An operator of small-parts assembly lines wants to replace its small guided air cylinders with a compact guided electric rod actuator that has a holding brake. It needs controlled position and force, and no air line. Horizontal tools ride on the station's own slide; vertical tools hang from the actuator. The tool plate must not turn.

The operator's fitters repair the lines themselves. They must be able to change a damaged cable at the station, with hand tools, without opening the drive or losing its position reference. They must also be able to move a stuck rod with the power off.

The maker is a small precision machine shop that assembles by hand. It can make only simple moulds without slides.

| Need | Target or limit |
|---|---|
| Stroke | 30 mm |
| Thrust, both ways | 42.7 N rated, 128 N peak |
| Speed | 200 mm/s |
| Payload | 0.75 kg horizontal at 0.3 g; 0.25 kg vertical at 0.2 g |
| Existing controller | 24 V DC ±10%; three-phase 10 W output, 1 A rated, 3 A peak; brake output 0.15 A; 5 V supply, pulse and index inputs, no limit-switch inputs; takes a 22-pole cable plug, 2 mm pitch |
| Power off | Holds 42.7 N |
| Repeatability; lost motion | ±0.02 mm; 0.1 mm at most |
| Size retracted, without cable | 140 × 60 × 32 mm at most |
| Mass | 500 g at most |
| Broad-face brackets | Four M4, 4 mm deep, 30 mm along × 31 mm across, front pair 15 mm behind the body's front; 3 mm pin midway along one row, slot opposite |
| Narrow-side bracket | The same, but 30 × 17 mm, front pair 10 mm back |
| Tool | Four M4 on 16 × 16 mm about the thrust line |
| Surroundings | Dry, indoors |
| Volume | 1,500 a year |

## Design

**Ten watts leave little to waste**

Rated thrust at full speed is 42.7 N × 0.2 m/s = 8.5 W, and the controller gives 10 W. The drive therefore has to be about 85% efficient. That rules out a self-locking sliding screw, which would hold the load without a brake but is under 50% efficient. I take a rolled ball screw and accept that it needs a brake.

A 4 mm lead gives 200 mm/s at 3,000 rpm. Rated thrust then needs 42.7 × 0.004 / (2π × 0.85) = 0.032 N m. A 5 mm lead would give only 34 N from that torque, and a 2 mm lead would need 6,000 rpm.

At 0.3 g the rotor, about 70 g with a radius of gyration of some 5.4 mm, takes 0.009 N m and the payload 0.002 N m. Together that is a third of the rated torque.

**Where the screw's tail goes**

The screw needs room behind its nut for 30 mm of stroke, overtravel and a stop. An ordinary motor would sit behind all that. I make the motor hollow instead: the rotor carries and turns the nut, and the screw slides without turning, its tail running inside the magnet. The actuator closes at 126 mm. A solid-shaft motor behind the tail would add its 19 mm over the end turns and reach 145 mm, past the limit. A belt drive with the motor alongside needs about 28 + 28 + 14 = 70 mm of width, also too much.

The brackets decide where the motor lies. One row of M4 holes is 8.5 mm to the side of the rod's axis, and the drilled ends come within 11.2 mm of that axis. A 21 mm bore leaves about 0.7 mm of metal there; the 24 mm stator bore would break through. So the stator seats 25.5 mm from the rear face, just behind the rear holes, and the 21 mm bearings go in front.

The stator has nine slots, a 13 mm stack and a 13.6 mm bore around a 13 mm magnet. Rated torque asks an air-gap shear of 0.032 / (2 × 1.73 × 10⁻⁶ m³) = 9 kPa, which is moderate. Nine slots and six poles cog 18 times a turn, so I have the poles skewed by 20 degrees, one full period.

Thrust goes both ways, so the rotor runs in a matched back-to-back pair of angular contact bearings. A lock nut clamps the inner rings and a threaded retainer the outer ones. Their journal is a push fit, because a press fit would raise the preload and its drag. The rear bearing floats against a wave washer as the rotor warms. The ball nut sits in the rotor's head, keyed by two set screws and clamped by a cap.

**Keeping the tool plate from turning**

The nut tries to turn the screw with up to 0.096 N m at peak current. A 6 mm hardened shaft 20 mm to the side, in two ball bushings, takes this as 4.8 N, with the same force sideways on the screw. A second shaft would be symmetrical, but 14 + 28 + 14 mm plus the 10 mm cable cover makes 66 mm. One shaft it is. The front plate ties shaft and screw together, and a flatted tongue on the rod end sits in a slot in the plate. The plate's twist as the screw bends at full stroke is still to be worked out.

**Stops without switches**

The controller has no switch inputs, so the rod homes against a buffer and then finds the encoder's index. Urethane rings stand 1 mm beyond each end of the stroke. A full-speed overrun brings about 0.12 J, most of it from the rotor. I estimate 350 to 600 N at the buffer, still to be tested; 600 N on the 5 mm² of an M3 thread is 120 MPa. The ball nut's static load rating must be checked against it too. At the far end the collar meets a PTFE-faced washer, so the nut can back off without unscrewing the collar.

A telescoping spiral cover keeps dirt off the screw. It has 12 mm at home and closes to 9 mm, so it still has 1 mm left when the buffer is squeezed by 1 mm.

**Holding with the power off**

Three springs press an armature on a friction disc with 11.8 N. Two faces at 7 mm radius hold 11.8 × 7 × 2 × 0.25 = 41 N mm with poor friction. Rated thrust turns back at most 42.7 × 4 / (2π) = 27 N mm. The air gap is only 0.1 mm, because the coil pulls with just 2.5 W, about 0.1 A. The spacers, armature and disc that set the gap are therefore finished to size.

Brake dust would foul an optical code disc, so the encoder reads a ring magnet from its side. 

For a stuck rod, the brake hub's nose has a slot, reached by a screwdriver through a 5 mm hole in the end plate. The screwdriver simply slips the brake.

**Making and building 1,500 a year**

The frame needs about 110 m of profile a year. I extrude it in 6063 with both voids and the recesses formed, then machine the bores and faces. The brake housing is a hollow extrusion of the same 28 mm height. End plate and front plate are milled from 6061 bar. The rotor shaft is C45, turned and then ground at its journals and nut seat. Most small threaded parts are turned from free-cutting steel; the rod end is stainless against room air, and the brake hub so that it carries no flux. The brake's armature and fixed plate are laser-cut and ground. Cover, cable bush and plug boot come from two-plate moulds, which limits them to draft and no side holes; the cable leaves the cover through a slot open at its rim.

The stator slides in from the rear with its socket already on, because the lead window is open at that end. Then come the bushings. The complete rotor enters from the front, followed by retainer, buffer, rod end, spiral cover, guide shaft and plate. Bearing holder and encoder go in from the rear, and the sensor's zero is stored. The brake is built on the end plate with its hub already in the disc, so only a round bore has to find the shaft. Two M3 screws tie it on, and a side window reaches the hub's set screw and the brake plug.

The pigtail ends in two keyed connectors under the side cover. Two screws free the cover, and the cable comes away without touching drive or encoder.

**Against the brief**

- Stroke: met, 30 mm with 1 mm to each buffer.
- Thrust and speed: thrust is missed by what the bearings drag. The motor's 0.032 N m gives 42.7 N, and its 0.096 N m at 3 A gives 128 N, only before bearing drag, and thrust and speed together need 10.05 W at 85%, so there is no margin. Before release the stator must be wound for more torque per ampere, by as much as the drag proves to take on the bench, at the cost of more heat in the copper. No winding adds to the controller's 10 W, so the buyer must first say whether the full 42.7 N is needed at 200 mm/s or may fall off near full speed; if it is needed, a stronger controller must come with it. The model still has the stator as first wound, and no stronger controller. Winding heat and bearing life are to be tested too.
- Payload: both cases met on thrust; with the rotor, the horizontal one takes 0.011 of 0.032 N m, and the vertical one needs 0.25 × (9.8 + 2.0) = 3 N.
- Controller: the motor's 1 A and 3 A and the brake's 0.1 A are within its outputs, and the cable ends in its 22-pole plug. The encoder returns pulses and index; the buyer must confirm its 0.15 A at 5 V. Force follows motor current, with an error from drag still to be measured. Brake release at 21.6 V with a hot coil is to be tested.
- Holding: met by calculation, 41 against 27 N mm. The brake will not hold peak thrust.
- Repeatability and lost motion: to be tested. The ball nut's play is the main doubt. Its order must cap that play, which it doesn't yet.
- Size: met, 126 × 52 × 28 mm over plate and cover, against 140 × 60 × 32.
- Mass: estimated at 420 g, to be weighed.
- Brackets and tool holes: met, all M4: 30 × 31 mm, 15 mm back; 30 × 17 mm, 10 mm back; 16 × 16 mm on the plate. Each bracket face has its 3 mm pin hole and slot.
- Cable change: met. The count is lost with the supply, so the rod homes again and finds the same index.
- Moving the rod by hand: met; the brake slips at 11.8 × 7 × 2 × 0.35 = 58 N mm, easy for a screwdriver.
- Surroundings: met for dry rooms only. The driver hole is open and there are no gaskets.
- Volume and moulds: moulds met, with no slides. Machining and assembly hours for 1,500 a year have yet to be worked out.

Three weak spots remain. The guide stops turning, but it cannot carry a weight hung on the plate when the body lies on its broad face. Without the station's slide, 0.75 kg would put 7.4 N sideways on a 4 mm screw. The brake tolerates little wear: I expect it to release up to a gap of about 0.18 mm. Wear per power-off stop must be measured before release, to set when the disc is changed. And the encoder's side reading needs its field and trim confirmed on the bench.

design.py (build123d, millimetres) builds the pieces and their assembly, and ends with product, the parts list, where each made piece names the folder of its shop programs. Its other words: bodies: what moves as one, the first standing still; joins: how the copies of a body hold; joints: a tree, each at 0 in the pose drawn; after: joints that move first; stops: copies that meet at the end of a range; couples: gears, screws, belts and cables; springs: their two ends; cables: drawn only; order: each copy with the way it comes from, and how far; show: about six seconds of the product at work; stands: false if it is held, hung or bolted down; mounted: what a wall, door or bench holds; yearly: how many are made in a year; spec: the ratings, loads, sizes and flows of such a product; drives: what moves each axis; tools: tool points with their payload; unit: two parts of one bought reducer or screw. Part 1 of 2:

FILE: design.py
"""Guided electric rod actuator with brake: 10 W hollow servo motor, 4 mm lead, 30 mm stroke.

Pieces on the drive are drawn along their own Z, which is the rod's direction; their X points
from the guide towards the connector cover and their Y is up. A size that ends in _AT is a
place along the rod, counted from the frame's rear face, with the rod at home.
"""
from math import cos, radians, sin, sqrt, tan

from build123d import *


# Motion
STROKE = 30
OVERTRAVEL = 1  # to the buffer at each end
LEAD = 4

# Metric coarse threads: pitch, and the clearance hole
PITCH = {1.6: 0.35, 2: 0.4, 2.5: 0.45, 3: 0.5, 4: 0.7}
CLEAR = {2: 2.2, 3: 3.3}
POINT = 140  # drill point
LEAD_IN = 0.3
EDGE = 0.2
SLIP = 0.02  # off a spigot
BOND = 0.05  # off a bonded or loosely piloted seat
BEARING_TIGHT = 0.005  # on a ground journal, k5
BEARING_PUSH = 0.004  # off the matched pair's ground journal, h5: its rings are clamped, and a press fit would raise their preload

# Extruded sections
SIZE = 28
HALF = SIZE / 2
CORNER, CORNER_R = 3, 5
RECESS = 0.5

# Frame
FRAME_L, FRAME_W = 73.5, 42
FRAME_MID = HALF - FRAME_W / 2
TOP_RECESS, SIDE_RECESS = 23, 11
GUIDE_OFFSET = 20
MOUNT_M, MOUNT_DEPTH, MOUNT_PITCH, MOUNT_EDGE = 4, 4, 30, 5.5
TOP_MOUNT_AT, SIDE_MOUNT_AT = 43.5, 48.5  # middle of each pattern
PIN_D, PIN_DEPTH, PIN_SLOT = 3, 3, 4
PIN_DRILL, PIN_DRILL_DEPTH = 2.8, 3.6
SHOULDER_M, SHOULDER_DEPTH = 3, 6
SHOULDER_HOLES = [(-23, 11), (-23, -11)]
GUIDE_BORE = 10
MOTOR_BORE, MOTOR_VOID = 24, 19
STATOR_SEAT_AT, WINDING_ROOM_AT = 25.5, 30
WINDOW_L, WINDOW_W, WINDOW_R = 12.3, 8, 2.1  # open to the rear, so that stator and encoder slide in with their leads and sockets on
LINER_AT, LINER_T, LINER_L, LINER_PROUD = 5, 0.4, 1.7, 0.3
LABEL, LABEL_R, LABEL_AT = (60, 15, 0.1), 1.5, 31.5

# Brake housing, end plate and access plate
HOUSING_L, HOUSING_RECESS = 33.5, 10.5
TIE_M, TIE_L, TIE_DEPTH, TIE_OFFSET = 3, 40, 6, 10.5
TIE_HOLES = [(-TIE_OFFSET, TIE_OFFSET), (TIE_OFFSET, -TIE_OFFSET)]
END_SIZE, END_T, END_CORNER = 27.5, 5.5, 3
END_AT = -HOUSING_L - END_T
NOTCH_FROM, NOTCH_DEPTH, NOTCH_R = 7, 3.5, 3
END_HOLES = [(-11.5, -8), (11.5, 8)]
END_BORE, END_BORE_DEPTH = 5.5, 2.5
END_SCREW_L, END_SCREW_DEPTH = 8, 6
END_SPIGOT = 1.5
DRIVER_HOLE = 5
ACCESS_L, ACCESS_W, ACCESS_R, ACCESS_DEPTH = 18.5, 20, 4.5, 1
ACCESS_T, ACCESS_PLAY = 0.5, 0.3
ACCESS_M, ACCESS_HOLE, ACCESS_SCREW_L = 1.6, 2, 3
ACCESS_HOLES = [(-3, 7.5), (-14.5, -7.5)]  # along the rod, and up
ACCESS_WINDOW_MIDDLE, ACCESS_WINDOW, ACCESS_WINDOW_R = (-10, 1.5), (11.5, 13), 2.5

# Front plate, rod end and guide
PLATE_AT, PLATE_T, PLATE_W, PLATE_H = 79, 8, 40, 26
PLATE_CORNER, PLATE_BLEND = 3.5, 0.5
PLATE_RECESS_D, PLATE_RECESS = 14.6, 2  # takes the spiral cover as it closes
TOOL_M, TOOL_PITCH = 4, 16
PLATE_SEAT, PLATE_BORE, PLATE_BORE_DEPTH, PLATE_SCREW_L = 3.7, 6.2, 2, 6
ROD_PILOT_D, ROD_END_FLATS, ROD_END_PILOT, ROD_END_SLOT = 7, 5.5, 1.5, 10
GUIDE_D, GUIDE_L, GUIDE_THREAD_DEPTH = 6, 80, 7
GUIDE_AT = PLATE_AT + PLATE_SEAT - GUIDE_L
BUSH_D, BUSH_L, BUSH_AT = 12, 19, 33  # LM6UU
RING_GROOVE_D, RING_GROOVE_W, RING_T, RING_B, RING_GAP = 12.4, 1.1, 1, 1.3, 3  # SB 12 snap ring, which has no lugs
RING_AT = BUSH_AT + 2 * BUSH_L

# Bearings: bore, outside of the inner ring, inside of the outer ring's face, outside, width
FRONT_BEARING = (12, 14.9, 18, 21, 5)  # 71801, a matched pair back to back: clamping both rings gives its preload
REAR_BEARING = (5, 6.9, 8.8, 11, 5)  # 685
JOURNAL_D, BEARING_BORE, BEARING_W = FRONT_BEARING[0], FRONT_BEARING[3], FRONT_BEARING[4]
TAIL_JOURNAL_D, REAR_BORE = REAR_BEARING[0], REAR_BEARING[3]
BEARING_AT, REAR_BEARING_AT = 36, 1.5
BEARING_END_AT = BEARING_AT + 2 * BEARING_W
FRONT_SEAT_D, REAR_SEAT_D = JOURNAL_D - BEARING_PUSH, TAIL_JOURNAL_D + BEARING_TIGHT
FLOATING_BORE = REAR_BORE + SLIP  # G7: the rear bearing slides as the rotor warms
WAVE_D, WAVE_BORE, WAVE_T, WAVE_FITTED, WAVE_SQUEEZE = 10.8, 8.8, 0.12, 0.7, 0.3

# Frameless motor
STACK_L, STATOR_BORE, YOKE_BORE, TEETH, TOOTH_W, SHOE_T, SLOT_GAP = 13, 13.6, 21, 9, 2, 0.6, 1
WINDING_D, WINDING_BORE, END_TURN = 20.4, 15, 3
STATOR_AT = STATOR_SEAT_AT - STACK_L
MAGNET_D, MAGNET_SEAT_D, MAGNET_L, MAGNET_AT = 13, 9, 14, 12
MAGNET_POLES, MAGNET_SKEW = 6, 20  # the poles are skewed by one period of the cogging along the stack

# Ball screw. Its spanner flats hold it while stop collar and rod end are tightened, and never enter the nut.
SCREW_D, SCREW_M, SCREW_END_L, SCREW_FLATS, SCREW_FLATS_L, SCREW_LAND = 4, 3, 4.5, 3, 3.5, 0.5
NUT_D, NUT_L, NUT_AT = 11, 17, 49
NUT_NOTCH_W, NUT_NOTCH_DEPTH, NUT_SCREW_M, NUT_SCREW_AT = 3, 0.4, 2.5, 54
NUT_END_AT = NUT_AT + NUT_L

# Spiral cover. All its turns nest between two flat floors; its large end is piloted outside, its small end inside.
SPIRAL_AT, SPIRAL_D, SPIRAL_BORE, SPIRAL_CLOSED, SPIRAL_OPEN, SPIRAL_TURNS = 69, 14, 10.5, 9, 45, 6
SPIRAL_L = PLATE_AT + PLATE_RECESS - SPIRAL_AT
ROD_END_D = SPIRAL_BORE - 0.1

# End stops: a ring of 95 Shore A urethane at each end. It gives 0.3 mm under the peak thrust. An overrun at full speed
# squeezes it 1 mm at most, with 350 to 600 N, which the screw bears, and leaves the spiral cover 1 mm short of closed.
# At the far end the collar meets a PTFE-faced washer, which lets the nut back off and keeps its drag from the collar.
BUFFER_D, BUFFER_BORE, BUFFER_T, BUFFER_ROOM_D = 8, 4.4, 4, 9.2
WASHER_D, WASHER_BORE, WASHER_T = 9, 4.3, 0.8
COLLAR_D, COLLAR_L, COLLAR_FLATS, COLLAR_FLATS_L = 6, 2.5, 5, 1.5
WASHER_AT = NUT_AT - BUFFER_T - WASHER_T
COLLAR_AT = WASHER_AT - STROKE - OVERTRAVEL - COLLAR_L
ROD_END_AT = SPIRAL_AT + BUFFER_T + OVERTRAVEL

# Rotor shaft, lock nut, nut cap and bearing retainer
TAIL_AT, TAIL_D, TAIL_FLAT = -17, 4, 0.4
TAIL_STEP_D, TAIL_SHOULDER_D, NECK_D, SHOULDER_D, HEAD_D = 4.9, 6.8, 10.6, 14.6, 16.5
SHOULDER_L, TAIL_SHOULDER_L = 1, 0.5
ROTOR_BORE, ROTOR_BORE_AT = 6.5, 8.2
CAP_M, CAP_PITCH, CAP_THREAD_L, CAP_RELIEF_D, CAP_TAP_DEPTH = 14, 0.75, 4, 12.8, 4.8  # M14 x 0.75
CAP_D, CAP_L, CAP_FLATS, CAP_LIP, CAP_HOLE, NUT_PROUD = 17.2, 7, 16, 1, 7.5, 2.5
HEAD_END_AT = NUT_END_AT - NUT_PROUD
CAP_AT = NUT_END_AT + CAP_LIP - CAP_L
LOCK_PITCH, LOCK_THREAD_AT, LOCK_RELIEF_D, LOCK_RELIEF_W = 0.75, 30.5, 10.8, 1.5  # M12 x 0.75
LOCK_L, LOCK_FLATS, LOCK_NOSE_D, LOCK_NOSE = 5, 14, 13.8, 1
RETAINER_M, RETAINER_PITCH, RETAINER_THREAD_L, RETAINER_TAP_DEPTH = 22, 1, 6.5, 8.5  # M22 x 1
RETAINER_L, RETAINER_D, RETAINER_BORE, RETAINER_WALL = 27.3, 20.9, 18, 1.5
RETAINER_RELIEF_D, RETAINER_RELIEF_W = 20.5, 2
RETAINER_POCKET_D, ROD_HOLE = SPIRAL_D + 0.2, 4.5
SPANNER_D, SPANNER_DEPTH, SPANNER_R = 1.5, 2.5, 8.75

# Bearing holder and encoder. The code disc is a two-pole ring magnet, read from its side, which the brake's dust doesn't disturb.
HOLDER_AT, HOLDER_L, HOLDER_FLOOR_AT, HOLDER_HOLE = -4, 13, 0, 7.5
EAR_OFFSET, EAR_R, EAR_T, EAR_SEAT_AT, EAR_PLAY = 10, 2.2, 1.5, 3.7, 0.2
EAR_HOLES = [(EAR_OFFSET, EAR_OFFSET), (-EAR_OFFSET, -EAR_OFFSET)]
EAR_SCREW_L, EAR_DEPTH = 5, 4.5
WIRE_SLOT_FROM, WIRE_SLOT_W, WIRE_SLOT_R = 6.5, 13, 2.1
BOARD_D, BOARD_BORE, BOARD_T = 23.5, 6, 1
BOARD_AT = HOLDER_AT - BOARD_T
BOARD_HOLES = [(0, 9), (0, -9)]
BOARD_SCREW_L, BOARD_SCREW_DEPTH = 5, 5
SOCKET_H, SOCKET_T, PLUG_H, POLE_PITCH, PLUG_TIGHT = 4.25, 2.9, 6.3, 1, 0.04  # JST SH
SIGNAL_POLES, SIGNAL_PADS_R = 10, 8.6
BRAKE_SOCKET_BACK, BRAKE_SOCKET_UP, BRAKE_LEAD_ANGLE = 3.9, 5.05, 150  # its mouth faces the access window
DISC_D, DISC_BORE, DISC_T, DISC_SEAT_AT, SENSOR_R = 9, 6, 3, -8.5, 6.5
HUB_D, ENCODER_HUB_L, DISC_PILOT_L, SET_SCREW_L = 10, 3.6, 2.8, 3
TAIL_STEP_AT = DISC_SEAT_AT + DISC_PILOT_L
ENCODER_HUB_AT = DISC_SEAT_AT - ENCODER_HUB_L

# Spring-applied brake. The springs' 11.8 N on two lands of 7 mm radius hold 0.058 N m at the lining's friction value
# of 0.35, and 0.041 N m at 0.25; the rated thrust turns back 0.023 N m. At 90 C and 21.6 V the coil pulls 31 N across
# the air gap of 0.1 and 17 N across 0.15, and releases up to 0.18. Spacers, armature and disc are finished to size,
# which holds the gap within 0.03 with any set of parts.
YOKE_AT = -HOUSING_L + END_SPIGOT
YOKE_D, YOKE_L, POLE_BORE = 23.6, 11, 5.5
YOKE_PILOT_D, YOKE_PILOT_L, YOKE_SEAT_L = 8, 1.2, 1.5
COIL_ROOM_D, POLE_D, COIL_ROOM_L, COIL_PLAY = 16.2, 10, 9, 0.1
LEAD_SLOT_W, LEAD_SLOT_DEPTH, LEAD_NOTCH_R = 3, 4, 9.8
BRAKE_R, BRAKE_SCREW_L, BRAKE_SCREW_DEPTH = 9.8, 20, 4.5
BRAKE_SCREW_ANGLES, SPRING_ANGLES = (0, 120, 240), (60, 180, 300)
SPRING_D, SPRING_WIRE, SPRING_COILS, SPRING_FREE = 2, 0.3, 12, 9.4
SPRING_POCKET_D, SPRING_POCKET_L = 2.2, 6.5
AIR_GAP, ARMATURE_T, LINING_T, BRAKE_PLATE_T = 0.1, 2, 2, 1.5
ARMATURE_D, BRAKE_PLATE_D, BRAKE_PLATE_BORE = 22.8, 23.2, 11.2
ARMATURE_BORE = 6.5  # clears the hub's nose wherever the armature lies on its spacers
LINING_D, LAND_BORE, LAND_H = 15.8, 12.4, 0.25
SPACER_D, SPACER_BORE, SPACER_NOTCH = 3.2, 2.1, 3.8
SQUARE, SQUARE_D, SQUARE_L, SQUARE_PLAY, SQUARE_R = 6, 7.6, 2.1, 0.15, 1
BRAKE_HUB_AT, NOSE_D, NOSE_L, NOSE_SLOT = -26, 5.1, 7.5, (1, 1.2)
HUB_REAM_DEPTH, HUB_DRILL, HUB_DRILL_DEPTH = 5.4, 3.8, 6
SPRING_L = SPRING_POCKET_L + AIR_GAP
SPACER_L = AIR_GAP + ARMATURE_T + LINING_T
POLE_AT = YOKE_AT + YOKE_L
ARMATURE_AT = POLE_AT + AIR_GAP
LINING_AT = ARMATURE_AT + ARMATURE_T
BRAKE_PLATE_AT = POLE_AT + SPACER_L
BRAKE_HUB_L = ENCODER_HUB_AT - BRAKE_HUB_AT
BRAKE_HUB_SCREW = BRAKE_HUB_L - 1.8

# Connector cover and cable bush
COVER_AT, COVER_L, COVER_W, COVER_H, COVER_R = 15.5, 29, 22, 10, 1
COVER_WALL, COVER_DRAFT = 1.5, 1.5
COVER_SCREW_PITCH, COVER_SCREW_L, COVER_BOSS_D, COVER_BORE, COVER_BORE_DEPTH, COVER_HOLE = 15, 5, 6.2, 4.3, 8.5, 2.4
CABLE_D, CABLE_HEIGHT = 6, 4.5
BUSH_NECK_W, BUSH_FLANGE_W, BUSH_FLANGE_T, BUSH_SQUEEZE, CABLE_GRIP, BUSH_TONGUE = 9.8, 13, 2, 0.3, 0.5, 1
BUSH_NECK_L = COVER_WALL + 0.3
FLANGE_AT = COVER_AT - COVER_L / 2 + BUSH_NECK_L + BUSH_FLANGE_T
FLANGE_W, FLANGE_T, FLANGE_PLAY, FERRULE_D, FERRULE_L = 15, 0.8, 0.3, 7.4, 3.5
COVER_SCREW_AT = FLANGE_AT + FLANGE_T + FLANGE_PLAY + COVER_BOSS_D / 2
JACKET_END_AT = 8.5
# Two in-line connectors lie side by side under the cover, so the pigtail is changed by taking off the cover alone.
INLINE_AT, INLINE_L, INLINE_W, INLINE_T, INLINE_UP = 14, 11, 7.6, 4.5, 4
MOTOR_PITCH, SIGNAL_PITCH, CORE_RUN = 2, 1.25, 7.8  # CORE_RUN: height at which the pigtail's cores pass over them
PAD_T, PAD_W, PAD_L = 1, 9.6, 9

# Plug and boot. Rows: along the boot, width, thickness, corner radius
BOOT_NECK = [(0, 10.2, 10.2, 5), (8, 10.5, 10.4, 5.1), (21, 12.2, 11.4, 5.4), (35, 13.4, 11.8, 5.2)]
BOOT_SHOULDER = [BOOT_NECK[-1], (37.2, 15, 11.9, 4.8), (39, 19.8, 12, 3.8), (40.8, 24.6, 12.1, 2.9), (43, 26.2, 12.2, 2.5)]
BOOT_HEAD = [BOOT_SHOULDER[-1], (62, 26.6, 12.6, 2.5)]
BOOT_WALL = 1
BOOT_LIP = 0.5  # catches the plug's rim
BOOT_AT, BOOT_HEADING, BOOT_RISE, BOOT_ROLL = (85, -64.8, 11.7), 31.2, 2, -53
PLUG_FROM, PLUG_L, PLUG_GRIP, PLUG_MOUTH, PLUG_POLES, PLUG_PITCH = 44, 17, 0.1, 8, 11, 2
SLEEVE_D, SLEEVE_L, SLEEVE_AT, SLEEVE_HEADING, SLEEVE_RISE = 6.5, 21, (71.5, -70.5, 10.5), 25, 4

BASE = (Align.CENTER, Align.CENTER, Align.MIN)


def polar(radius, angle):
    return radius * cos(radians(angle)), radius * sin(radians(angle))


def tap_drill(size):
    return size - PITCH[size]


def drill_depth(size, thread_depth):
    """A blind hole leaves one and a half pitches under the tap."""
    return thread_depth + 1.5 * PITCH[size] + 0.05


def drill_tip(diameter):
    return diameter / 2 / tan(radians(POINT / 2))


def turned(profile):
    """The solid of revolution of an outline of (diameter, z)."""
    with BuildPart() as solid:
        with BuildSketch(Plane.XZ) as outline:
            with BuildLine():
                Polyline(*[(d / 2, z) for d, z in profile], close=True)
            make_face()
        revolve(outline.sketch, axis=Axis.Z)
    return solid.part


def tapped_hole(size, depth):
    """A blind tapped hole with a countersunk mouth, from z = 0 down."""
    core, floor = tap_drill(size), -drill_depth(size, depth)
    return turned([(0, 0), (size + 2 * EDGE, 0), (size, -EDGE), (size, -depth), (core, -depth), (core, floor), (0, floor - drill_tip(core))])


def through_hole(diameter, length, mouth=EDGE, far_mouth=0):
    """A through hole with countersunk mouths, from z = 0 down."""
    far = [(diameter, far_mouth - length), (diameter + 2 * far_mouth, -length)] if far_mouth else [(diameter, -length)]
    return turned([(0, 0), (diameter + 2 * mouth, 0), (diameter, -mouth), *far, (0, -length)])


def ring_profile(outside, bore, length, edge=EDGE, mouth=EDGE):
    """A plain ring with all four edges broken."""
    return [(bore + 2 * mouth, 0), (outside - 2 * edge, 0), (outside, edge), (outside, length - edge), (outside - 2 * edge, length),
            (bore + 2 * mouth, length), (bore, length - mouth), (bore, mouth)]


def section_sides(width, wide_recess, narrow_recess):
    """The four sides of an extruded section, anticlockwise: land, recess, land."""
    middle, sides = Vector(HALF - width / 2, 0), []
    for out, reach, half, recess in ((Vector(1, 0), width / 2, HALF, narrow_recess), (Vector(0, 1), HALF, width / 2, wide_recess),
                                     (Vector(-1, 0), width / 2, HALF, narrow_recess), (Vector(0, -1), HALF, width / 2, wide_recess)):
        along, steps = Vector(-out.Y, out.X), [(CORNER - half, 0), (-recess / 2, 0), (RECESS - recess / 2, RECESS)]
        sides.append([middle + along * s + out * (reach - depth) for s, depth in steps + [(-s, depth) for s, depth in steps[::-1]]])
    return sides


def plate_sides(middle, width, height, corner):
    """The four straight sides of a plate, anticlockwise."""
    x, y = width / 2, height / 2
    sides = [[(x, corner - y), (x, y - corner)], [(x - corner, y), (corner - x, y)]]
    return [[Vector(middle + turn * u, turn * v) for u, v in side] for turn in (1, -1) for side in sides]


FRAME_SIDES = section_sides(FRAME_W, TOP_RECESS, SIDE_RECESS)
HOUSING_SIDES = section_sides(SIZE, HOUSING_RECESS, HOUSING_RECESS)
FRONT_PLATE_SIDES = plate_sides(FRAME_MID, PLATE_W, PLATE_H, PLATE_CORNER)
END_PLATE_SIDES = plate_sides(0, END_SIZE, END_SIZE, END_CORNER)


def section(sides):
    """The sides, joined by shallow arcs across the corners."""
    with BuildSketch() as sketch:
        with BuildLine():
            for side, following in zip(sides, sides[1:] + sides[:1]):
                Polyline(*side)
                RadiusArc(side[-1], following[0], -CORNER_R)
        make_face()
    return sketch.sketch


def ear_outline(play):
    """The holder's flange: a square with two ears, whose other corners follow the bore."""
    half = EAR_OFFSET + EAR_R + play
    with BuildSketch() as sketch:
        Circle(half)
        for x, y in EAR_HOLES:
            with Locations((half / 2 * x / EAR_OFFSET, half / 2 * y / EAR_OFFSET)):
                Rectangle(half, half)
        fillet([v for v in sketch.vertices() if abs(v.X + v.Y) > 1.9 * half], EAR_R + play)
    return sketch.sketch


def mounting_faces():
    """Top, underside and guide side: a plane whose X runs along the rod, and the distance between its rows of holes."""
    wide, narrow = FRAME_W - 2 * MOUNT_EDGE, SIZE - 2 * MOUNT_EDGE
    return [(Plane((FRAME_MID, HALF, TOP_MOUNT_AT), (0, 0, 1), (0, 1, 0)), wide, 1),
            (Plane((FRAME_MID, -HALF, TOP_MOUNT_AT), (0, 0, 1), (0, -1, 0)), wide, -1),
            (Plane((HALF - FRAME_W, 0, SIDE_MOUNT_AT), (0, 0, 1), (-1, 0, 0)), narrow, 1)]


def make_frame():
    outline, ear_pocket = section(FRAME_SIDES), ear_outline(EAR_PLAY)
    tap_end = FRAME_L - RETAINER_TAP_DEPTH
    motor_bore = turned([(0, EAR_SEAT_AT), (MOTOR_BORE + 2 * LEAD_IN, EAR_SEAT_AT), (MOTOR_BORE, EAR_SEAT_AT + LEAD_IN),
                         (MOTOR_BORE, STATOR_SEAT_AT), (BEARING_BORE, STATOR_SEAT_AT), (BEARING_BORE, WINDING_ROOM_AT),
                         (MOTOR_VOID, WINDING_ROOM_AT), (MOTOR_VOID, BEARING_AT), (BEARING_BORE, BEARING_AT), (BEARING_BORE, tap_end), (RETAINER_M, tap_end),
                         (RETAINER_M, FRAME_L - EDGE), (RETAINER_M + 2 * EDGE, FRAME_L), (0, FRAME_L)])
    guide_bore = turned([(0, 0), (GUIDE_BORE + 2 * LEAD_IN, 0), (GUIDE_BORE, LEAD_IN), (GUIDE_BORE, BUSH_AT), (BUSH_D, BUSH_AT), (BUSH_D, RING_AT),
                         (RING_GROOVE_D, RING_AT), (RING_GROOVE_D, RING_AT + RING_GROOVE_W), (BUSH_D, RING_AT + RING_GROOVE_W),
                         (BUSH_D, FRAME_L - LEAD_IN), (BUSH_D + 2 * LEAD_IN, FRAME_L), (0, FRAME_L)])
    pin_hole = turned([(0, 0), (PIN_D + 2 * EDGE, 0), (PIN_D, -EDGE), (PIN_D, -PIN_DEPTH), (PIN_DRILL, -PIN_DEPTH), (PIN_DRILL, -PIN_DRILL_DEPTH),
                       (0, -PIN_DRILL_DEPTH - drill_tip(PIN_DRILL))])
    mount, tie, shoulder = tapped_hole(MOUNT_M, MOUNT_DEPTH), tapped_hole(TIE_M, TIE_DEPTH), tapped_hole(SHOULDER_M, SHOULDER_DEPTH)
    ear, cover_hole = tapped_hole(2, EAR_DEPTH), through_hole(2, HALF / 2)
    with BuildPart() as frame:
        extrude(outline, amount=FRAME_L, dir=(0, 0, 1))
        extrude(ear_pocket, amount=EAR_SEAT_AT, dir=(0, 0, 1), mode=Mode.SUBTRACT)
        chamfer(frame.faces().sort_by(Axis.Z)[0].inner_wires()[0].edges(), LEAD_IN)
        add(motor_bore, mode=Mode.SUBTRACT)
        with Locations((-GUIDE_OFFSET, 0)):
            add(guide_bore, mode=Mode.SUBTRACT)
        # Mounting holes, with a 3 H7 pin hole and a slot between them
        for face, rows, pin_side in mounting_faces():
            with Locations(face):
                with GridLocations(MOUNT_PITCH, rows, 2, 2):
                    add(mount, mode=Mode.SUBTRACT)
                with Locations((0, pin_side * rows / 2)):
                    add(pin_hole, mode=Mode.SUBTRACT)
            with BuildSketch(face):
                with Locations((0, -pin_side * rows / 2)):
                    SlotOverall(PIN_SLOT, PIN_D, rotation=90)
            extrude(amount=-PIN_DEPTH, mode=Mode.SUBTRACT)
            chamfer([e for e in frame.edges(Select.LAST) if abs(face.to_local_coords(e.center()).Z) < EDGE], EDGE)
        # Rear face
        for hole, places, at in ((tie, TIE_HOLES, 0), (shoulder, SHOULDER_HOLES, 0), (ear, EAR_HOLES, EAR_SEAT_AT)):
            with Locations(*[Location((x, y, at), (180, 0, 0)) for x, y in places]):
                add(hole, mode=Mode.SUBTRACT)
        # Cover side: the window for the leads, and the cover's screws
        side = Plane((HALF, 0, 0), (0, 0, 1), (1, 0, 0))
        with BuildSketch(side):
            RectangleRounded(2 * WINDOW_L, WINDOW_W, WINDOW_R)
        extrude(amount=-HALF / 2, mode=Mode.SUBTRACT)
        with Locations(side * Pos(COVER_SCREW_AT, 0)):
            with GridLocations(0, COVER_SCREW_PITCH, 1, 2):
                add(cover_hole, mode=Mode.SUBTRACT)
    return frame.part


def make_brake_housing():
    """Its front face is at z = 0."""
    outline = section(HOUSING_SIDES)
    bore, tie = through_hole(MOTOR_BORE, HOUSING_L, LEAD_IN, LEAD_IN), through_hole(CLEAR[TIE_M], HOUSING_L, EDGE, EDGE)
    end_hole, access_hole = tapped_hole(2, END_SCREW_DEPTH), through_hole(ACCESS_M, HALF / 2 - ACCESS_DEPTH)
    side = Plane((-HALF, 0, 0), (0, 0, 1), (-1, 0, 0))
    with BuildPart() as housing:
        extrude(outline, amount=HOUSING_L, dir=(0, 0, -1))
        add(bore, mode=Mode.SUBTRACT)
        with Locations(*TIE_HOLES):
            add(tie, mode=Mode.SUBTRACT)
        with Locations(*[Location((x, y, -HOUSING_L), (180, 0, 0)) for x, y in END_HOLES]):
            add(end_hole, mode=Mode.SUBTRACT)
        # Seat of the access plate, open to the front
        with BuildSketch(side):
            RectangleRounded(2 * ACCESS_L, ACCESS_W, ACCESS_R)
        extrude(amount=-ACCESS_DEPTH, mode=Mode.SUBTRACT)
        with BuildSketch(side):
            with Locations(ACCESS_WINDOW_MIDDLE):
                RectangleRounded(*ACCESS_WINDOW, ACCESS_WINDOW_R)
        extrude(amount=-HALF / 2, mode=Mode.SUBTRACT)
        with Locations(*[side * Pos(x, y, -ACCESS_DEPTH) for x, y in ACCESS_HOLES]):
            add(access_hole, mode=Mode.SUBTRACT)
    return housing.part


def make_end_plate():
    """Its rear face is at z = 0."""
    top = END_T + END_SPIGOT
    outline, driver, brake_hole = section(END_PLATE_SIDES), through_hole(DRIVER_HOLE, top, far_mouth=EDGE), tapped_hole(2, BRAKE_SCREW_DEPTH)
    yoke_seat = through_hole(YOKE_PILOT_D, YOKE_SEAT_L, LEAD_IN)
    with BuildPart() as plate:
        extrude(outline, amount=END_T, dir=(0, 0, 1))
        with Locations((0, 0, END_T)):
            Cylinder((MOTOR_BORE - BOND) / 2, END_SPIGOT, align=BASE)
        chamfer(plate.edges().group_by(Axis.Z)[-1], LEAD_IN)
        # Corner notches for the tie screws' heads
        with BuildSketch():
            reach = (NOTCH_FROM + HALF / 2) / TIE_OFFSET
            with Locations(*[(x * reach, y * reach) for x, y in TIE_HOLES]):
                RectangleRounded(HALF, HALF, NOTCH_R)
        extrude(amount=NOTCH_DEPTH, mode=Mode.SUBTRACT)
        with Locations(*TIE_HOLES):
            Cylinder(CLEAR[TIE_M] / 2, END_T, align=BASE, mode=Mode.SUBTRACT)
        with Locations(*END_HOLES):
            Cylinder(CLEAR[2] / 2, END_T, align=BASE, mode=Mode.SUBTRACT)
            Cylinder(END_BORE / 2, END_BORE_DEPTH, align=BASE, mode=Mode.SUBTRACT)
        with Locations((0, 0, top)):
            add(driver, mode=Mode.SUBTRACT)
            add(yoke_seat, mode=Mode.SUBTRACT)
            with Locations(*[polar(BRAKE_R, a) for a in BRAKE_SCREW_ANGLES]):
                add(brake_hole, mode=Mode.SUBTRACT)
    return plate.part


def make_access_plate():
    with BuildPart() as plate:
        with BuildSketch() as outline:
            with Locations((-ACCESS_L / 2, 0)):
                Rectangle(ACCESS_L - 2 * ACCESS_PLAY, ACCESS_W - 2 * ACCESS_PLAY)
            fillet(outline.vertices().group_by(Axis.X)[0], ACCESS_R - ACCESS_PLAY)
            with Locations(*ACCESS_HOLES):
                Circle(ACCESS_HOLE / 2, mode=Mode.SUBTRACT)
        extrude(amount=ACCESS_T)
    return plate.part


def front_plate_outline():
    corners = section(FRONT_PLATE_SIDES)
    with BuildSketch() as outline:
        add(corners)
        fillet(outline.vertices(), PLATE_BLEND)
    return outline.sketch


def make_front_plate():
    """Its rear face is at z = 0. The working face is."""
    outline, tool_hole = front_plate_outline(), through_hole(TOOL_M, PLATE_T, EDGE, EDGE)
    with BuildPart() as plate:
        extrude(outline, amount=PLATE_T, dir=(0, 0, 1))
        chamfer(plate.edges().filter_by(Plane.XY), LEAD_IN)
        # A recess takes the spiral cover, a slot in its floor the rod end's flats, a round seat the guide shaft
        Cylinder(PLATE_RECESS_D / 2, PLATE_RECESS, align=BASE, mode=Mode.SUBTRACT)
        with BuildSketch():
            SlotOverall(ROD_END_SLOT, ROD_END_FLATS + BOND, rotation=90)
            with Locations((-GUIDE_OFFSET, 0)):
                Circle((GUIDE_D + BOND) / 2)
        extrude(amount=PLATE_SEAT, mode=Mode.SUBTRACT)
        floors = plate.faces().filter_by(Plane.XY).sort_by(Axis.Z)[:2]
        chamfer([edge for floor in floors for wire in floor.inner_wires() for edge in wire.edges()], LEAD_IN)
        with Locations((0, 0, PLATE_T)):
            with Locations((0, 0), (-GUIDE_OFFSET, 0)):
                CounterBoreHole(CLEAR[3] / 2, PLATE_BORE / 2, PLATE_BORE_DEPTH)
            with GridLocations(TOOL_PITCH, TOOL_PITCH, 2, 2):
                add(tool_hole, mode=Mode.SUBTRACT)
    return plate.part


ROD_END_L = SPIRAL_AT + SPIRAL_L - ROD_END_AT


def make_rod_end():
    """Its rear face, which meets the buffer, is at z = 0. The spiral cover passes over it."""
    top, c = ROD_END_L + ROD_END_PILOT, LEAD_IN
    body = turned([(SCREW_M + 2 * EDGE, 0), (ROD_END_D - 2 * c, 0), (ROD_END_D, c), (ROD_END_D, ROD_END_L - c), (ROD_END_D - 2 * c, ROD_END_L),
                   (ROD_PILOT_D, ROD_END_L), (ROD_PILOT_D, top - c), (ROD_PILOT_D - 2 * c, top), (SCREW_M + 2 * EDGE, top), (SCREW_M, top - EDGE), (SCREW_M, EDGE)])
    with BuildPart() as rod_end:
        add(body)
        with Locations((0, 0, ROD_END_L)):
            with GridLocations(ROD_END_FLATS + ROD_PILOT_D, 0, 2, 1):
                Box(ROD_PILOT_D, ROD_PILOT_D, ROD_END_PILOT, align=BASE, mode=Mode.SUBTRACT)
    return rod_end.part


def make_guide_shaft():
    hole = tapped_hole(3, GUIDE_THREAD_DEPTH)
    with BuildPart() as shaft:
        Cylinder(GUIDE_D / 2, GUIDE_L, align=BASE)
        chamfer(shaft.edges().filter_by(GeomType.CIRCLE), LEAD_IN)
        with Locations((0, 0, GUIDE_L)):
            add(hole, mode=Mode.SUBTRACT)
    return shaft.part


def rotor_outside():
    """The rotor shaft's outline from its tail to the head's rear edge, as (diameter, place)."""
    rear_end, magnet_end = REAR_BEARING_AT + REAR_BEARING[4], MAGNET_AT + MAGNET_L
    seat, relief, head, c = rear_end + TAIL_SHOULDER_L, BEARING_AT + 0.5 - LOCK_RELIEF_W, BEARING_END_AT + SHOULDER_L, LEAD_IN
    return [(TAIL_D - SLIP - 2 * c, TAIL_AT), (TAIL_D - SLIP, TAIL_AT + c), (TAIL_D - SLIP, TAIL_STEP_AT),
            (TAIL_STEP_D - 2 * EDGE, TAIL_STEP_AT), (TAIL_STEP_D, TAIL_STEP_AT + EDGE), (TAIL_STEP_D, REAR_BEARING_AT - 2 * c),
            (REAR_SEAT_D, REAR_BEARING_AT - c), (REAR_SEAT_D, rear_end), (TAIL_SHOULDER_D, rear_end), (TAIL_SHOULDER_D, seat),
            (MAGNET_SEAT_D - BOND - 2 * c, seat), (MAGNET_SEAT_D - BOND, seat + c), (MAGNET_SEAT_D - BOND, magnet_end),
            (NECK_D, magnet_end), (NECK_D, LOCK_THREAD_AT), (JOURNAL_D, LOCK_THREAD_AT + (JOURNAL_D - NECK_D) / 2), (JOURNAL_D, relief),
            (LOCK_RELIEF_D, relief), (LOCK_RELIEF_D, relief + LOCK_RELIEF_W), (FRONT_SEAT_D, relief + LOCK_RELIEF_W), (FRONT_SEAT_D, BEARING_END_AT),
            (SHOULDER_D, BEARING_END_AT), (SHOULDER_D, head), (HEAD_D - 2 * c, head), (HEAD_D, head + c)]


def rotor_head():
    """The outline from there on: the head's front edge, a relief, and the thread for the nut cap."""
    thread = HEAD_END_AT - CAP_THREAD_L
    relief, run_in = thread - LOCK_RELIEF_W, (CAP_M - CAP_RELIEF_D) / 2
    return [(HEAD_D, relief - LEAD_IN), (HEAD_D - 2 * LEAD_IN, relief), (CAP_RELIEF_D, relief), (CAP_RELIEF_D, thread), (CAP_M, thread),
            (CAP_M, HEAD_END_AT - run_in), (CAP_RELIEF_D, HEAD_END_AT)]


def make_rotor_shaft():
    """Its z is the place along the rod. Behind the ball nut's seat lies the room of the far buffer."""
    body = turned([(0, TAIL_AT), *rotor_outside(), *rotor_head(), (NUT_D + 2 * LEAD_IN, HEAD_END_AT), (NUT_D, HEAD_END_AT - LEAD_IN), (NUT_D, NUT_AT),
                   (BUFFER_ROOM_D + 2 * EDGE, NUT_AT), (BUFFER_ROOM_D, NUT_AT - EDGE), (BUFFER_ROOM_D, WASHER_AT), (ROTOR_BORE, WASHER_AT),
                   (ROTOR_BORE, ROTOR_BORE_AT), (0, ROTOR_BORE_AT - drill_tip(ROTOR_BORE))])
    with BuildPart() as shaft:
        add(body)
        # Set screws, which key the ball nut against turning
        with Locations((0, 0, NUT_SCREW_AT)):
            Cylinder(NUT_SCREW_M / 2, HEAD_D + 1, rotation=(0, 90, 0), mode=Mode.SUBTRACT)
        # Flat for both hubs
        with Locations((TAIL_FLAT - TAIL_D, 0, TAIL_AT)):
            Box(TAIL_D, TAIL_D, DISC_SEAT_AT - TAIL_AT, align=BASE, mode=Mode.SUBTRACT)
    return shaft.part


def make_nut_cap():
    """Its mouth is at z = 0. Its lip clamps the ball nut against the rotor's shoulder."""
    floor, core = CAP_L - CAP_LIP, CAP_M - CAP_PITCH
    body = turned([(CAP_M + 2 * EDGE, 0), (CAP_D - 2 * LEAD_IN, 0), (CAP_D, LEAD_IN), (CAP_D, CAP_L - LEAD_IN), (CAP_D - 2 * LEAD_IN, CAP_L),
                   (CAP_HOLE, CAP_L), (CAP_HOLE, floor), (core, floor), (core, CAP_TAP_DEPTH), (CAP_M, CAP_TAP_DEPTH), (CAP_M, EDGE)])
    with BuildPart() as cap:
        add(body)
        with Locations((0, 0, CAP_L / 2)):
            with GridLocations(CAP_FLATS + CAP_D, 0, 2, 1):
                Box(CAP_D, CAP_D, CAP_L / 2, align=BASE, mode=Mode.SUBTRACT)
    return cap.part


def make_lock_nut():
    """A thin hexagon nut, whose nose bears on the inner ring only."""
    thread_bore = through_hole(JOURNAL_D, LOCK_L, EDGE, EDGE)
    with BuildPart() as nut:
        with BuildSketch():
            RegularPolygon(LOCK_FLATS / 2, 6, major_radius=False)
        extrude(amount=LOCK_L - LOCK_NOSE)
        Cylinder(LOCK_NOSE_D / 2, LOCK_L, align=BASE)
        with Locations((0, 0, LOCK_L)):
            add(thread_bore, mode=Mode.SUBTRACT)
    return nut.part


def retainer_outside():
    thread, run_in = RETAINER_L - RETAINER_THREAD_L, (RETAINER_M - RETAINER_RELIEF_D) / 2
    relief = thread - RETAINER_RELIEF_W
    return [(RETAINER_D - 2 * LEAD_IN, 0), (RETAINER_D, LEAD_IN), (RETAINER_D, relief), (RETAINER_RELIEF_D, relief), (RETAINER_RELIEF_D, thread),
            (RETAINER_M, thread + run_in), (RETAINER_M, RETAINER_L - run_in), (RETAINER_RELIEF_D, RETAINER_L)]


def make_bearing_retainer():
    """Its rear face, on the bearing's outer ring, is at z = 0."""
    floor = SPIRAL_AT - BEARING_END_AT
    wall = floor - RETAINER_WALL
    body = turned([*retainer_outside(), (RETAINER_POCKET_D + 2 * LEAD_IN, RETAINER_L), (RETAINER_POCKET_D, RETAINER_L - LEAD_IN), (RETAINER_POCKET_D, floor),
                   (ROD_HOLE, floor), (ROD_HOLE, wall), (RETAINER_BORE, wall), (RETAINER_BORE, LEAD_IN), (RETAINER_BORE + 2 * LEAD_IN, 0)])
    spanner = turned([(0, 0), (SPANNER_D, 0), (SPANNER_D, -SPANNER_DEPTH), (0, -SPANNER_DEPTH - drill_tip(SPANNER_D))])
    with BuildPart() as retainer:
        add(body)
        with Locations((0, 0, RETAINER_L)):
            with PolarLocations(SPANNER_R, 2):
                add(spanner, mode=Mode.SUBTRACT)
    return retainer.part


def make_stop_collar():
    body = turned(ring_profile(COLLAR_D, SCREW_M, COLLAR_L))
    with BuildPart() as collar:
        add(body)
        with GridLocations(COLLAR_FLATS + COLLAR_D, 0, 2, 1):
            Box(COLLAR_D, COLLAR_D, COLLAR_FLATS_L, align=BASE, mode=Mode.SUBTRACT)
    return collar.part


def make_buffer():
    with BuildPart() as buffer:
        with BuildSketch():
            Circle(BUFFER_D / 2)
            Circle(BUFFER_BORE / 2, mode=Mode.SUBTRACT)
        extrude(amount=BUFFER_T)
    return buffer.part


def make_bearing_holder():
    """Its z is the place along the rod."""
    outside, front, seat = MOTOR_BORE - SLIP, HOLDER_AT + HOLDER_L, REAR_BEARING_AT - WAVE_FITTED
    body = turned([(HOLDER_HOLE, HOLDER_AT), (outside - 2 * LEAD_IN, HOLDER_AT), (outside, HOLDER_AT + LEAD_IN), (outside, front - LEAD_IN), (outside - 2 * LEAD_IN, front),
                   (FLOATING_BORE + 2 * LEAD_IN, front), (FLOATING_BORE, front - LEAD_IN), (FLOATING_BORE, seat), (HOLDER_HOLE, seat)])
    flange, board_hole = ear_outline(0), tapped_hole(2, BOARD_SCREW_DEPTH)
    with BuildPart() as holder:
        extrude(Pos(Z=EAR_SEAT_AT) * flange, amount=EAR_T, dir=(0, 0, -1))
        Hole(BEARING_BORE / 2)
        add(body)
        # A channel for the board's parts, which runs on past the bearing for the cores
        with Locations((0, 0, HOLDER_AT)):
            Box(SIZE, WIRE_SLOT_W, HOLDER_FLOOR_AT - HOLDER_AT, align=BASE, mode=Mode.SUBTRACT)
        with BuildSketch(Plane.XY.offset(HOLDER_AT)):
            with Locations((WIRE_SLOT_FROM, 0)):
                RectangleRounded(HALF, WIRE_SLOT_W, WIRE_SLOT_R, align=(Align.MIN, Align.CENTER))
        extrude(amount=HOLDER_L, mode=Mode.SUBTRACT)
        with Locations(*EAR_HOLES):
            Cylinder(CLEAR[2] / 2, HOLDER_L, mode=Mode.SUBTRACT)
        with Locations(*[Location((x, y, HOLDER_AT), (180, 0, 0)) for x, y in BOARD_HOLES]):
            add(board_hole, mode=Mode.SUBTRACT)
    return holder.part


def make_encoder_board():
    with BuildPart() as board:
        with BuildSketch():
            Circle(BOARD_D / 2)
            Circle(BOARD_BORE / 2, mode=Mode.SUBTRACT)
            with Locations(*BOARD_HOLES):
                Circle(CLEAR[2] / 2, mode=Mode.SUBTRACT)
        extrude(amount=BOARD_T)
    return board.part


def make_encoder_hub():
    top, pilot = ENCODER_HUB_L + DISC_PILOT_L, DISC_BORE - BOND
    body = turned([(TAIL_D + 2 * EDGE, 0), (HUB_D - 2 * EDGE, 0), (HUB_D, EDGE), (HUB_D, ENCODER_HUB_L), (pilot, ENCODER_HUB_L), (pilot, top - EDGE),
                   (pilot - 2 * EDGE, top), (TAIL_D + 2 * EDGE, top), (TAIL_D, top - EDGE), (TAIL_D, EDGE)])
    with BuildPart() as hub:
        add(body)
        with Locations(Location((0, 0, ENCODER_HUB_L / 2), (0, -90, 0))):
            Cylinder(2 / 2, HUB_D, align=BASE, mode=Mode.SUBTRACT)
    return hub.part


def brake_hub_outside():
    boss, c = NOSE_L + SQUARE_L, LEAD_IN
    return [(NOSE_D - 2 * c, 0), (NOSE_D, c), (NOSE_D, NOSE_L), (SQUARE_D - 2 * c, NOSE_L), (SQUARE_D, NOSE_L + c), (SQUARE_D, boss),
            (HUB_D - 2 * EDGE, boss), (HUB_D, boss + EDGE), (HUB_D, BRAKE_HUB_L - EDGE), (HUB_D - 2 * EDGE, BRAKE_HUB_L)]


def make_brake_hub():
    """Its nose, at z = 0, runs in the yoke's bore: it centres the disc while the brake is built, keeps dirt from the air gap,
    and has the slot by which a screwdriver moves the rod. It is non-magnetic, so that no flux passes round the gap."""
    reamed, drilled = BRAKE_HUB_L - HUB_REAM_DEPTH, BRAKE_HUB_L - HUB_DRILL_DEPTH
    body = turned([(0, 0), *brake_hub_outside(), (TAIL_D + 2 * LEAD_IN, BRAKE_HUB_L), (TAIL_D, BRAKE_HUB_L - LEAD_IN), (TAIL_D, reamed),
                   (HUB_DRILL, reamed), (HUB_DRILL, drilled), (0, drilled - drill_tip(HUB_DRILL))])
    with BuildPart() as hub:
        add(body)
        with BuildSketch(Plane.XY.offset(NOSE_L)):
            Circle(HUB_D)
            Rectangle(SQUARE, SQUARE, mode=Mode.SUBTRACT)
        extrude(amount=SQUARE_L, mode=Mode.SUBTRACT)
        Box(HUB_D, *NOSE_SLOT, align=BASE, mode=Mode.SUBTRACT)
        with Locations(Location((0, 0, BRAKE_HUB_SCREW), (0, -90, 0))):
            Cylinder(2 / 2, HUB_D, align=BASE, mode=Mode.SUBTRACT)
    return hub.part


def yoke_outside():
    pilot, c = YOKE_PILOT_D - BOND, LEAD_IN
    return [(pilot - 2 * c, -YOKE_PILOT_L), (pilot, c - YOKE_PILOT_L), (pilot, 0), (YOKE_D - 2 * c, 0), (YOKE_D, c), (YOKE_D, YOKE_L - c), (YOKE_D - 2 * c, YOKE_L)]


def make_brake_yoke():
    """Its back is at z = 0, with a pilot into the end plate."""
    body = turned([*yoke_outside(), (POLE_BORE + 2 * EDGE, YOKE_L), (POLE_BORE, YOKE_L - EDGE), (POLE_BORE, EDGE - YOKE_PILOT_L), (POLE_BORE + 2 * EDGE, -YOKE_PILOT_L)])
    with BuildPart() as yoke:
        add(body)
        face = Plane.XY.offset(YOKE_L)
        with BuildSketch(face):
            Circle(COIL_ROOM_D / 2)
            Circle(POLE_D / 2, mode=Mode.SUBTRACT)
        extrude(amount=-COIL_ROOM_L, mode=Mode.SUBTRACT)
        with BuildSketch(face):
            with PolarLocations((COIL_ROOM_D + POLE_D) / 4, 1, BRAKE_LEAD_ANGLE):
                Rectangle(YOKE_D / 2, LEAD_SLOT_W, align=(Align.MIN, Align.CENTER))
        extrude(amount=-LEAD_SLOT_DEPTH, mode=Mode.SUBTRACT)
        with Locations(face):
            with Locations(*[polar(BRAKE_R, a) for a in SPRING_ANGLES]):
                Hole(SPRING_POCKET_D / 2, SPRING_POCKET_L)
            with Locations(*[polar(BRAKE_R, a) for a in BRAKE_SCREW_ANGLES]):
                Hole(CLEAR[2] / 2)
    return yoke.part


def notched_disc(outside, bore, notches):
    """A brake plate with open notches, each as (angle, width, radius of its round end's centre)."""
    with BuildSketch() as disc:
        Circle(outside / 2)
        Circle(bore / 2, mode=Mode.SUBTRACT)
        for angle, width, radius in notches:
            with PolarLocations(radius + HALF / 2, 1, angle):
                SlotCenterToCenter(HALF, width, mode=Mode.SUBTRACT)
    return disc.sketch


LEAD_NOTCH = (BRAKE_LEAD_ANGLE, LEAD_SLOT_W, LEAD_NOTCH_R)


def make_armature():
    outline = notched_disc(ARMATURE_D, ARMATURE_BORE, [LEAD_NOTCH] + [(a, SPACER_NOTCH, BRAKE_R) for a in BRAKE_SCREW_ANGLES])
    with BuildPart() as armature:
        extrude(outline, amount=ARMATURE_T, dir=(0, 0, 1))
    return armature.part


def make_brake_plate():
    outline = notched_disc(BRAKE_PLATE_D, BRAKE_PLATE_BORE, [LEAD_NOTCH])
    with BuildPart() as plate:
        extrude(outline, amount=BRAKE_PLATE_T, dir=(0, 0, 1))
        with Locations(*[polar(BRAKE_R, a) for a in BRAKE_SCREW_ANGLES]):
            Hole(CLEAR[2] / 2)
    return plate.part


def make_friction_disc():
    """A moulded lining, which rubs on a raised land at the rim of each face."""
    with BuildPart() as disc:
        Cylinder(LINING_D / 2, LINING_T, align=BASE)
        with Locations((0, 0, 0), (0, 0, LINING_T)):
            Cylinder(LAND_BORE / 2, 2 * LAND_H, mode=Mode.SUBTRACT)
        with BuildSketch():
            RectangleRounded(SQUARE + SQUARE_PLAY, SQUARE + SQUARE_PLAY, SQUARE_R)
        extrude(amount=LINING_T, mode=Mode.SUBTRACT)
        chamfer(disc.edges(Select.LAST).filter_by(Plane.XY), LEAD_IN)
    return disc.part


def tube(outside, bore, length):
    with BuildPart() as solid:
        with BuildSketch():
            Circle(outside / 2)
            Circle(bore / 2, mode=Mode.SUBTRACT)
        extrude(amount=length)
    return solid.part


def make_spacer():
    return tube(SPACER_D, SPACER_BORE, SPACER_L)


def make_brake_spring():
    return tube(SPRING_D, SPRING_D - 2 * SPRING_WIRE, SPRING_L)


COVER_ROOM_H = COVER_H - COVER_WALL
COVER_BOSSES = [(COVER_SCREW_AT - COVER_AT, side * COVER_SCREW_PITCH / 2) for side in (1, -1)]


def cover_outside():
    """The cover's outer body, tapered, with its top edges rounded."""
    with BuildPart() as body:
        with BuildSketch():
            RectangleRounded(COVER_L, COVER_W, COVER_R)
        extrude(amount=COVER_H, taper=COVER_DRAFT)
        fillet(body.edges().group_by(Axis.Z)[-1], COVER_R / 2)
    return body.part


def cover_room():
    """What the core forms: the room inside, and the slot for the cable bush."""
    inside = COVER_WALL - COVER_L / 2
    with BuildPart() as room:
        with BuildSketch():
            RectangleRounded(COVER_L - 2 * COVER_WALL, COVER_W - 2 * COVER_WALL, COVER_R * 0.75)
        extrude(amount=COVER_ROOM_H, taper=COVER_DRAFT)
        with BuildSketch():
            with Locations((inside, 0)):
                Rectangle(4 * COVER_WALL, BUSH_NECK_W + 0.2)
        extrude(amount=COVER_ROOM_H, taper=0.75)
        # Screw bosses, tied to the side walls; they stand in front of the crimp flange
        with BuildSketch():
            with Locations(*[(x, y * (1 + COVER_BOSS_D / COVER_SCREW_PITCH)) for x, y in COVER_BOSSES]):
                SlotCenterToCenter(COVER_BOSS_D, COVER_BOSS_D, rotation=90)
        extrude(amount=COVER_ROOM_H, taper=-0.75, mode=Mode.SUBTRACT)
        fillet([e for e in room.edges().group_by(Axis.Z)[-1] if e.center().X > COVER_BOSSES[0][0] - COVER_BOSS_D / 2 - FLANGE_PLAY], COVER_WALL / 4)
        with Locations(*COVER_BOSSES):
            Cone(COVER_HOLE / 2 + 0.1, COVER_HOLE / 2, COVER_H - COVER_BORE_DEPTH, align=BASE)
    return room.part

def make_connector_cover():
    """Its rim is at z = 0 and the cable leaves towards -X."""
    outside, room = cover_outside(), cover_room()
    with BuildPart() as cover:
        add(outside)
        add(room, mode=Mode.SUBTRACT)
        with Locations(*[(x, y, COVER_H - COVER_BORE_DEPTH) for x, y in COVER_BOSSES]):
            Cone(COVER_BORE / 2, COVER_BORE / 2 + 0.1, COVER_BORE_DEPTH, align=BASE, mode=Mode.SUBTRACT)
        # A tongue closes the frame's recess under the front wall
        with BuildSketch():
            with Locations((COVER_L / 2 - COVER_WALL / 2, 0)):
                Rectangle(COVER_WALL, SIDE_RECESS - 2 * RECESS - 0.2)
        extrude(amount=-(RECESS - 0.1), taper=5)
    return cover.part


def make_cable_bush():
    """Along the cable."""
    low, high = -CABLE_HEIGHT - RECESS, COVER_ROOM_H - CABLE_HEIGHT + BUSH_SQUEEZE
    with BuildPart() as bush:
        with BuildSketch():
            with Locations((low, 0)):
                Rectangle(high - low, BUSH_NECK_W, align=(Align.MIN, Align.CENTER))
        extrude(amount=BUSH_NECK_L + BUSH_FLANGE_T)
        with BuildSketch(Plane.XY.offset(BUSH_NECK_L)):
            with Locations((low + RECESS, 0)):
                Rectangle(high - low - RECESS, BUSH_FLANGE_W, align=(Align.MIN, Align.CENTER))
        extrude(amount=BUSH_FLANGE_T)
        # A tongue locates it in the frame's window, and closes that up to the brake housing
        with BuildSketch(Plane.XY.offset(BUSH_NECK_L + BUSH_FLANGE_T)):
            with Locations((low, 0)):
                Rectangle(BUSH_TONGUE, WINDOW_W, align=(Align.MAX, Align.CENTER))
        extrude(amount=-FLANGE_AT)
        Hole((CABLE_D - CABLE_GRIP) / 2)
    return bush.part


def boot_body(wall=0):
    """The boot's outer body or, with a wall, the room inside it."""
    with BuildPart() as body:
        for rows in (BOOT_NECK, BOOT_SHOULDER, BOOT_HEAD):
            for z, width, thickness, radius in rows:
                on_shoulder = BOOT_SHOULDER[0][0] <= z <= BOOT_SHOULDER[-1][0]
                with BuildSketch(Plane.XY.offset(z + 0.6 * wall * on_shoulder)):
                    RectangleRounded(width - 2 * wall, thickness - 2 * wall, radius - wall)
            loft()
    return body.part


def boot_room():
    """What the core forms: the room inside, less the lip at the mouth."""
    hollow, (length, width, thickness, radius) = boot_body(BOOT_WALL), BOOT_HEAD[-1]
    with BuildPart() as room:
        add(hollow)
        with BuildSketch(Plane.XY.offset(length)):
            Rectangle(width, thickness)
            RectangleRounded(width - 2 * (BOOT_WALL + BOOT_LIP), thickness - 2 * (BOOT_WALL + BOOT_LIP), radius - BOOT_WALL, mode=Mode.SUBTRACT)
        extrude(amount=PLUG_FROM + PLUG_L - length, mode=Mode.SUBTRACT)
    return room.part


def make_plug_boot():
    outside, room = boot_body(), boot_room()
    with BuildPart() as boot:
        add(outside)
        add(room, mode=Mode.SUBTRACT)
    return boot.part


# Bought parts

def make_stator_core():
    with BuildPart() as core:
        with BuildSketch():
            Circle(STATOR_BORE / 2 + SHOE_T)
            with PolarLocations(STATOR_BORE / 2, TEETH, 180 / TEETH):
                Rectangle(4 * SHOE_T, SLOT_GAP, mode=Mode.SUBTRACT)
            with PolarLocations(STATOR_BORE / 2 - SHOE_T, TEETH):
                Rectangle((YOKE_BORE - STATOR_BORE) / 2 + 2 * SHOE_T, TOOTH_W, align=(Align.MIN, Align.CENTER))
            Circle(STATOR_BORE / 2, mode=Mode.SUBTRACT)
        extrude(amount=STACK_L)
        add(tube(MOTOR_BORE - BOND, YOKE_BORE, STACK_L))
        chamfer(core.edges().filter_by(GeomType.CIRCLE).group_by(SortBy.RADIUS)[-1], LEAD_IN)
    return core.part


def make_stator_winding():
    with BuildPart() as winding:
        with BuildSketch(Plane.XY.offset(-END_TURN)):
            Circle(WINDING_D / 2)
            Circle(WINDING_BORE / 2, mode=Mode.SUBTRACT)
        extrude(amount=STACK_L + 2 * END_TURN)
        fillet(winding.edges().filter_by(GeomType.CIRCLE), 1)
        with PolarLocations((WINDING_D + WINDING_BORE) / 4, TEETH):
            Box(WINDING_D - WINDING_BORE, TOOTH_W, STACK_L, align=BASE, mode=Mode.SUBTRACT)
    return winding.part


def make_rotor_magnet():
    return turned(ring_profile(MAGNET_D, MAGNET_SEAT_D, MAGNET_L))


SCREW_L = ROD_END_AT + SCREW_END_L - COLLAR_AT


def make_ball_screw():
    shoulder = SCREW_L - SCREW_END_L
    body = turned([(0, 0), (SCREW_M - 2 * LEAD_IN, 0), (SCREW_M, LEAD_IN), (SCREW_M, COLLAR_L), (SCREW_D, COLLAR_L), (SCREW_D, shoulder), (SCREW_M, shoulder),
                   (SCREW_M, SCREW_L - LEAD_IN), (SCREW_M - 2 * LEAD_IN, SCREW_L), (0, SCREW_L)])
    with BuildPart() as screw:
        add(body)
        with Locations((0, 0, shoulder - SCREW_LAND - SCREW_FLATS_L)):
            with GridLocations(SCREW_FLATS + SCREW_D, 0, 2, 1):
                Box(SCREW_D, SCREW_D, SCREW_FLATS_L, align=BASE, mode=Mode.SUBTRACT)
    return screw.part


def make_ball_nut():
    body = turned(ring_profile(NUT_D - SLIP, SCREW_D + 0.1, NUT_L, LEAD_IN))
    with BuildPart() as nut:
        add(body)
        with Locations((0, 0, NUT_SCREW_AT - NUT_AT)):
            with GridLocations(2 * (NUT_D - NUT_NOTCH_DEPTH), 0, 2, 1):
                Box(NUT_D, NUT_D, NUT_NOTCH_W, mode=Mode.SUBTRACT)
    return nut.part


def make_thrust_washer():
    return tube(WASHER_D, WASHER_BORE, WASHER_T)


def make_spiral_cover():
    wall, lead = (SPIRAL_D - SPIRAL_BORE) / SPIRAL_TURNS, (SPIRAL_L - SPIRAL_CLOSED) / (SPIRAL_TURNS - 1)
    rear = [(SPIRAL_D - wall * (k + side), lead * k) for k in range(SPIRAL_TURNS) for side in (0, 1)]
    return turned(rear + [(d, z + SPIRAL_CLOSED) for d, z in rear[::-1]])


def make_inner_ring(bearing):
    bore, outside, _, _, width = bearing
    track = [(outside, 0.3 * width), (outside - 0.6, width / 2), (outside, 0.7 * width)]
    return turned([(bore + 2 * EDGE, 0), (outside, 0), *track, (outside, width), (bore + 2 * EDGE, width), (bore, width - EDGE), (bore, EDGE)])


def make_outer_ring(bearing):
    # With its shields and, as a ridge, the row of balls
    _, inner, face, outside, width = bearing
    bore = inner + 0.06
    balls = [(bore, 0.7 * width), (bore - 0.6, width / 2), (bore, 0.3 * width)]
    return turned([(face, 0), (outside - 2 * LEAD_IN, 0), (outside, LEAD_IN), (outside, width - LEAD_IN), (outside - 2 * LEAD_IN, width), (face, width),
                   (face, width - EDGE), (bore, width - EDGE), *balls, (bore, EDGE), (face, EDGE)])


def make_wave_washer():
    """Three waves, drawn higher than their room by the preload."""
    rise = WAVE_FITTED + WAVE_SQUEEZE - WAVE_T
    rims = [Edge.make_spline([Vector(*polar(d / 2, a), rise * (1 + cos(radians(3 * a))) / 2) for a in range(0, 360, 15)], periodic=True) for d in (WAVE_BORE, WAVE_D)]
    with BuildPart() as washer:
        add(Solid.extrude(Face.make_surface_from_curves(*rims), (0, 0, WAVE_T)))
    return washer.part


def make_ball_bushing():
    body = turned(ring_profile(BUSH_D, GUIDE_D + 0.04, BUSH_L, LEAD_IN, LEAD_IN))
    with BuildPart() as bushing:
        add(body)
        with Locations((0, 0, 2.75), (0, 0, BUSH_L - 2.75 - RING_GROOVE_W)):
            add(tube(BUSH_D + 1, BUSH_D - 0.5, RING_GROOVE_W), mode=Mode.SUBTRACT)
    return bushing.part


def make_retaining_ring():
    with BuildPart() as ring:
        with BuildSketch():
            Circle(RING_GROOVE_D / 2)
            Circle(RING_GROOVE_D / 2 - RING_B, mode=Mode.SUBTRACT)
            Rectangle(RING_GAP, RING_GROOVE_D, align=(Align.CENTER, Align.MIN), mode=Mode.SUBTRACT)
        extrude(amount=RING_T)
    return ring.part


def make_brake_coil():
    return tube(COIL_ROOM_D - 2 * COIL_PLAY, POLE_D + COIL_PLAY, COIL_ROOM_L - 0.5)


def make_code_disc():
    return tube(DISC_D, DISC_BORE, DISC_T)
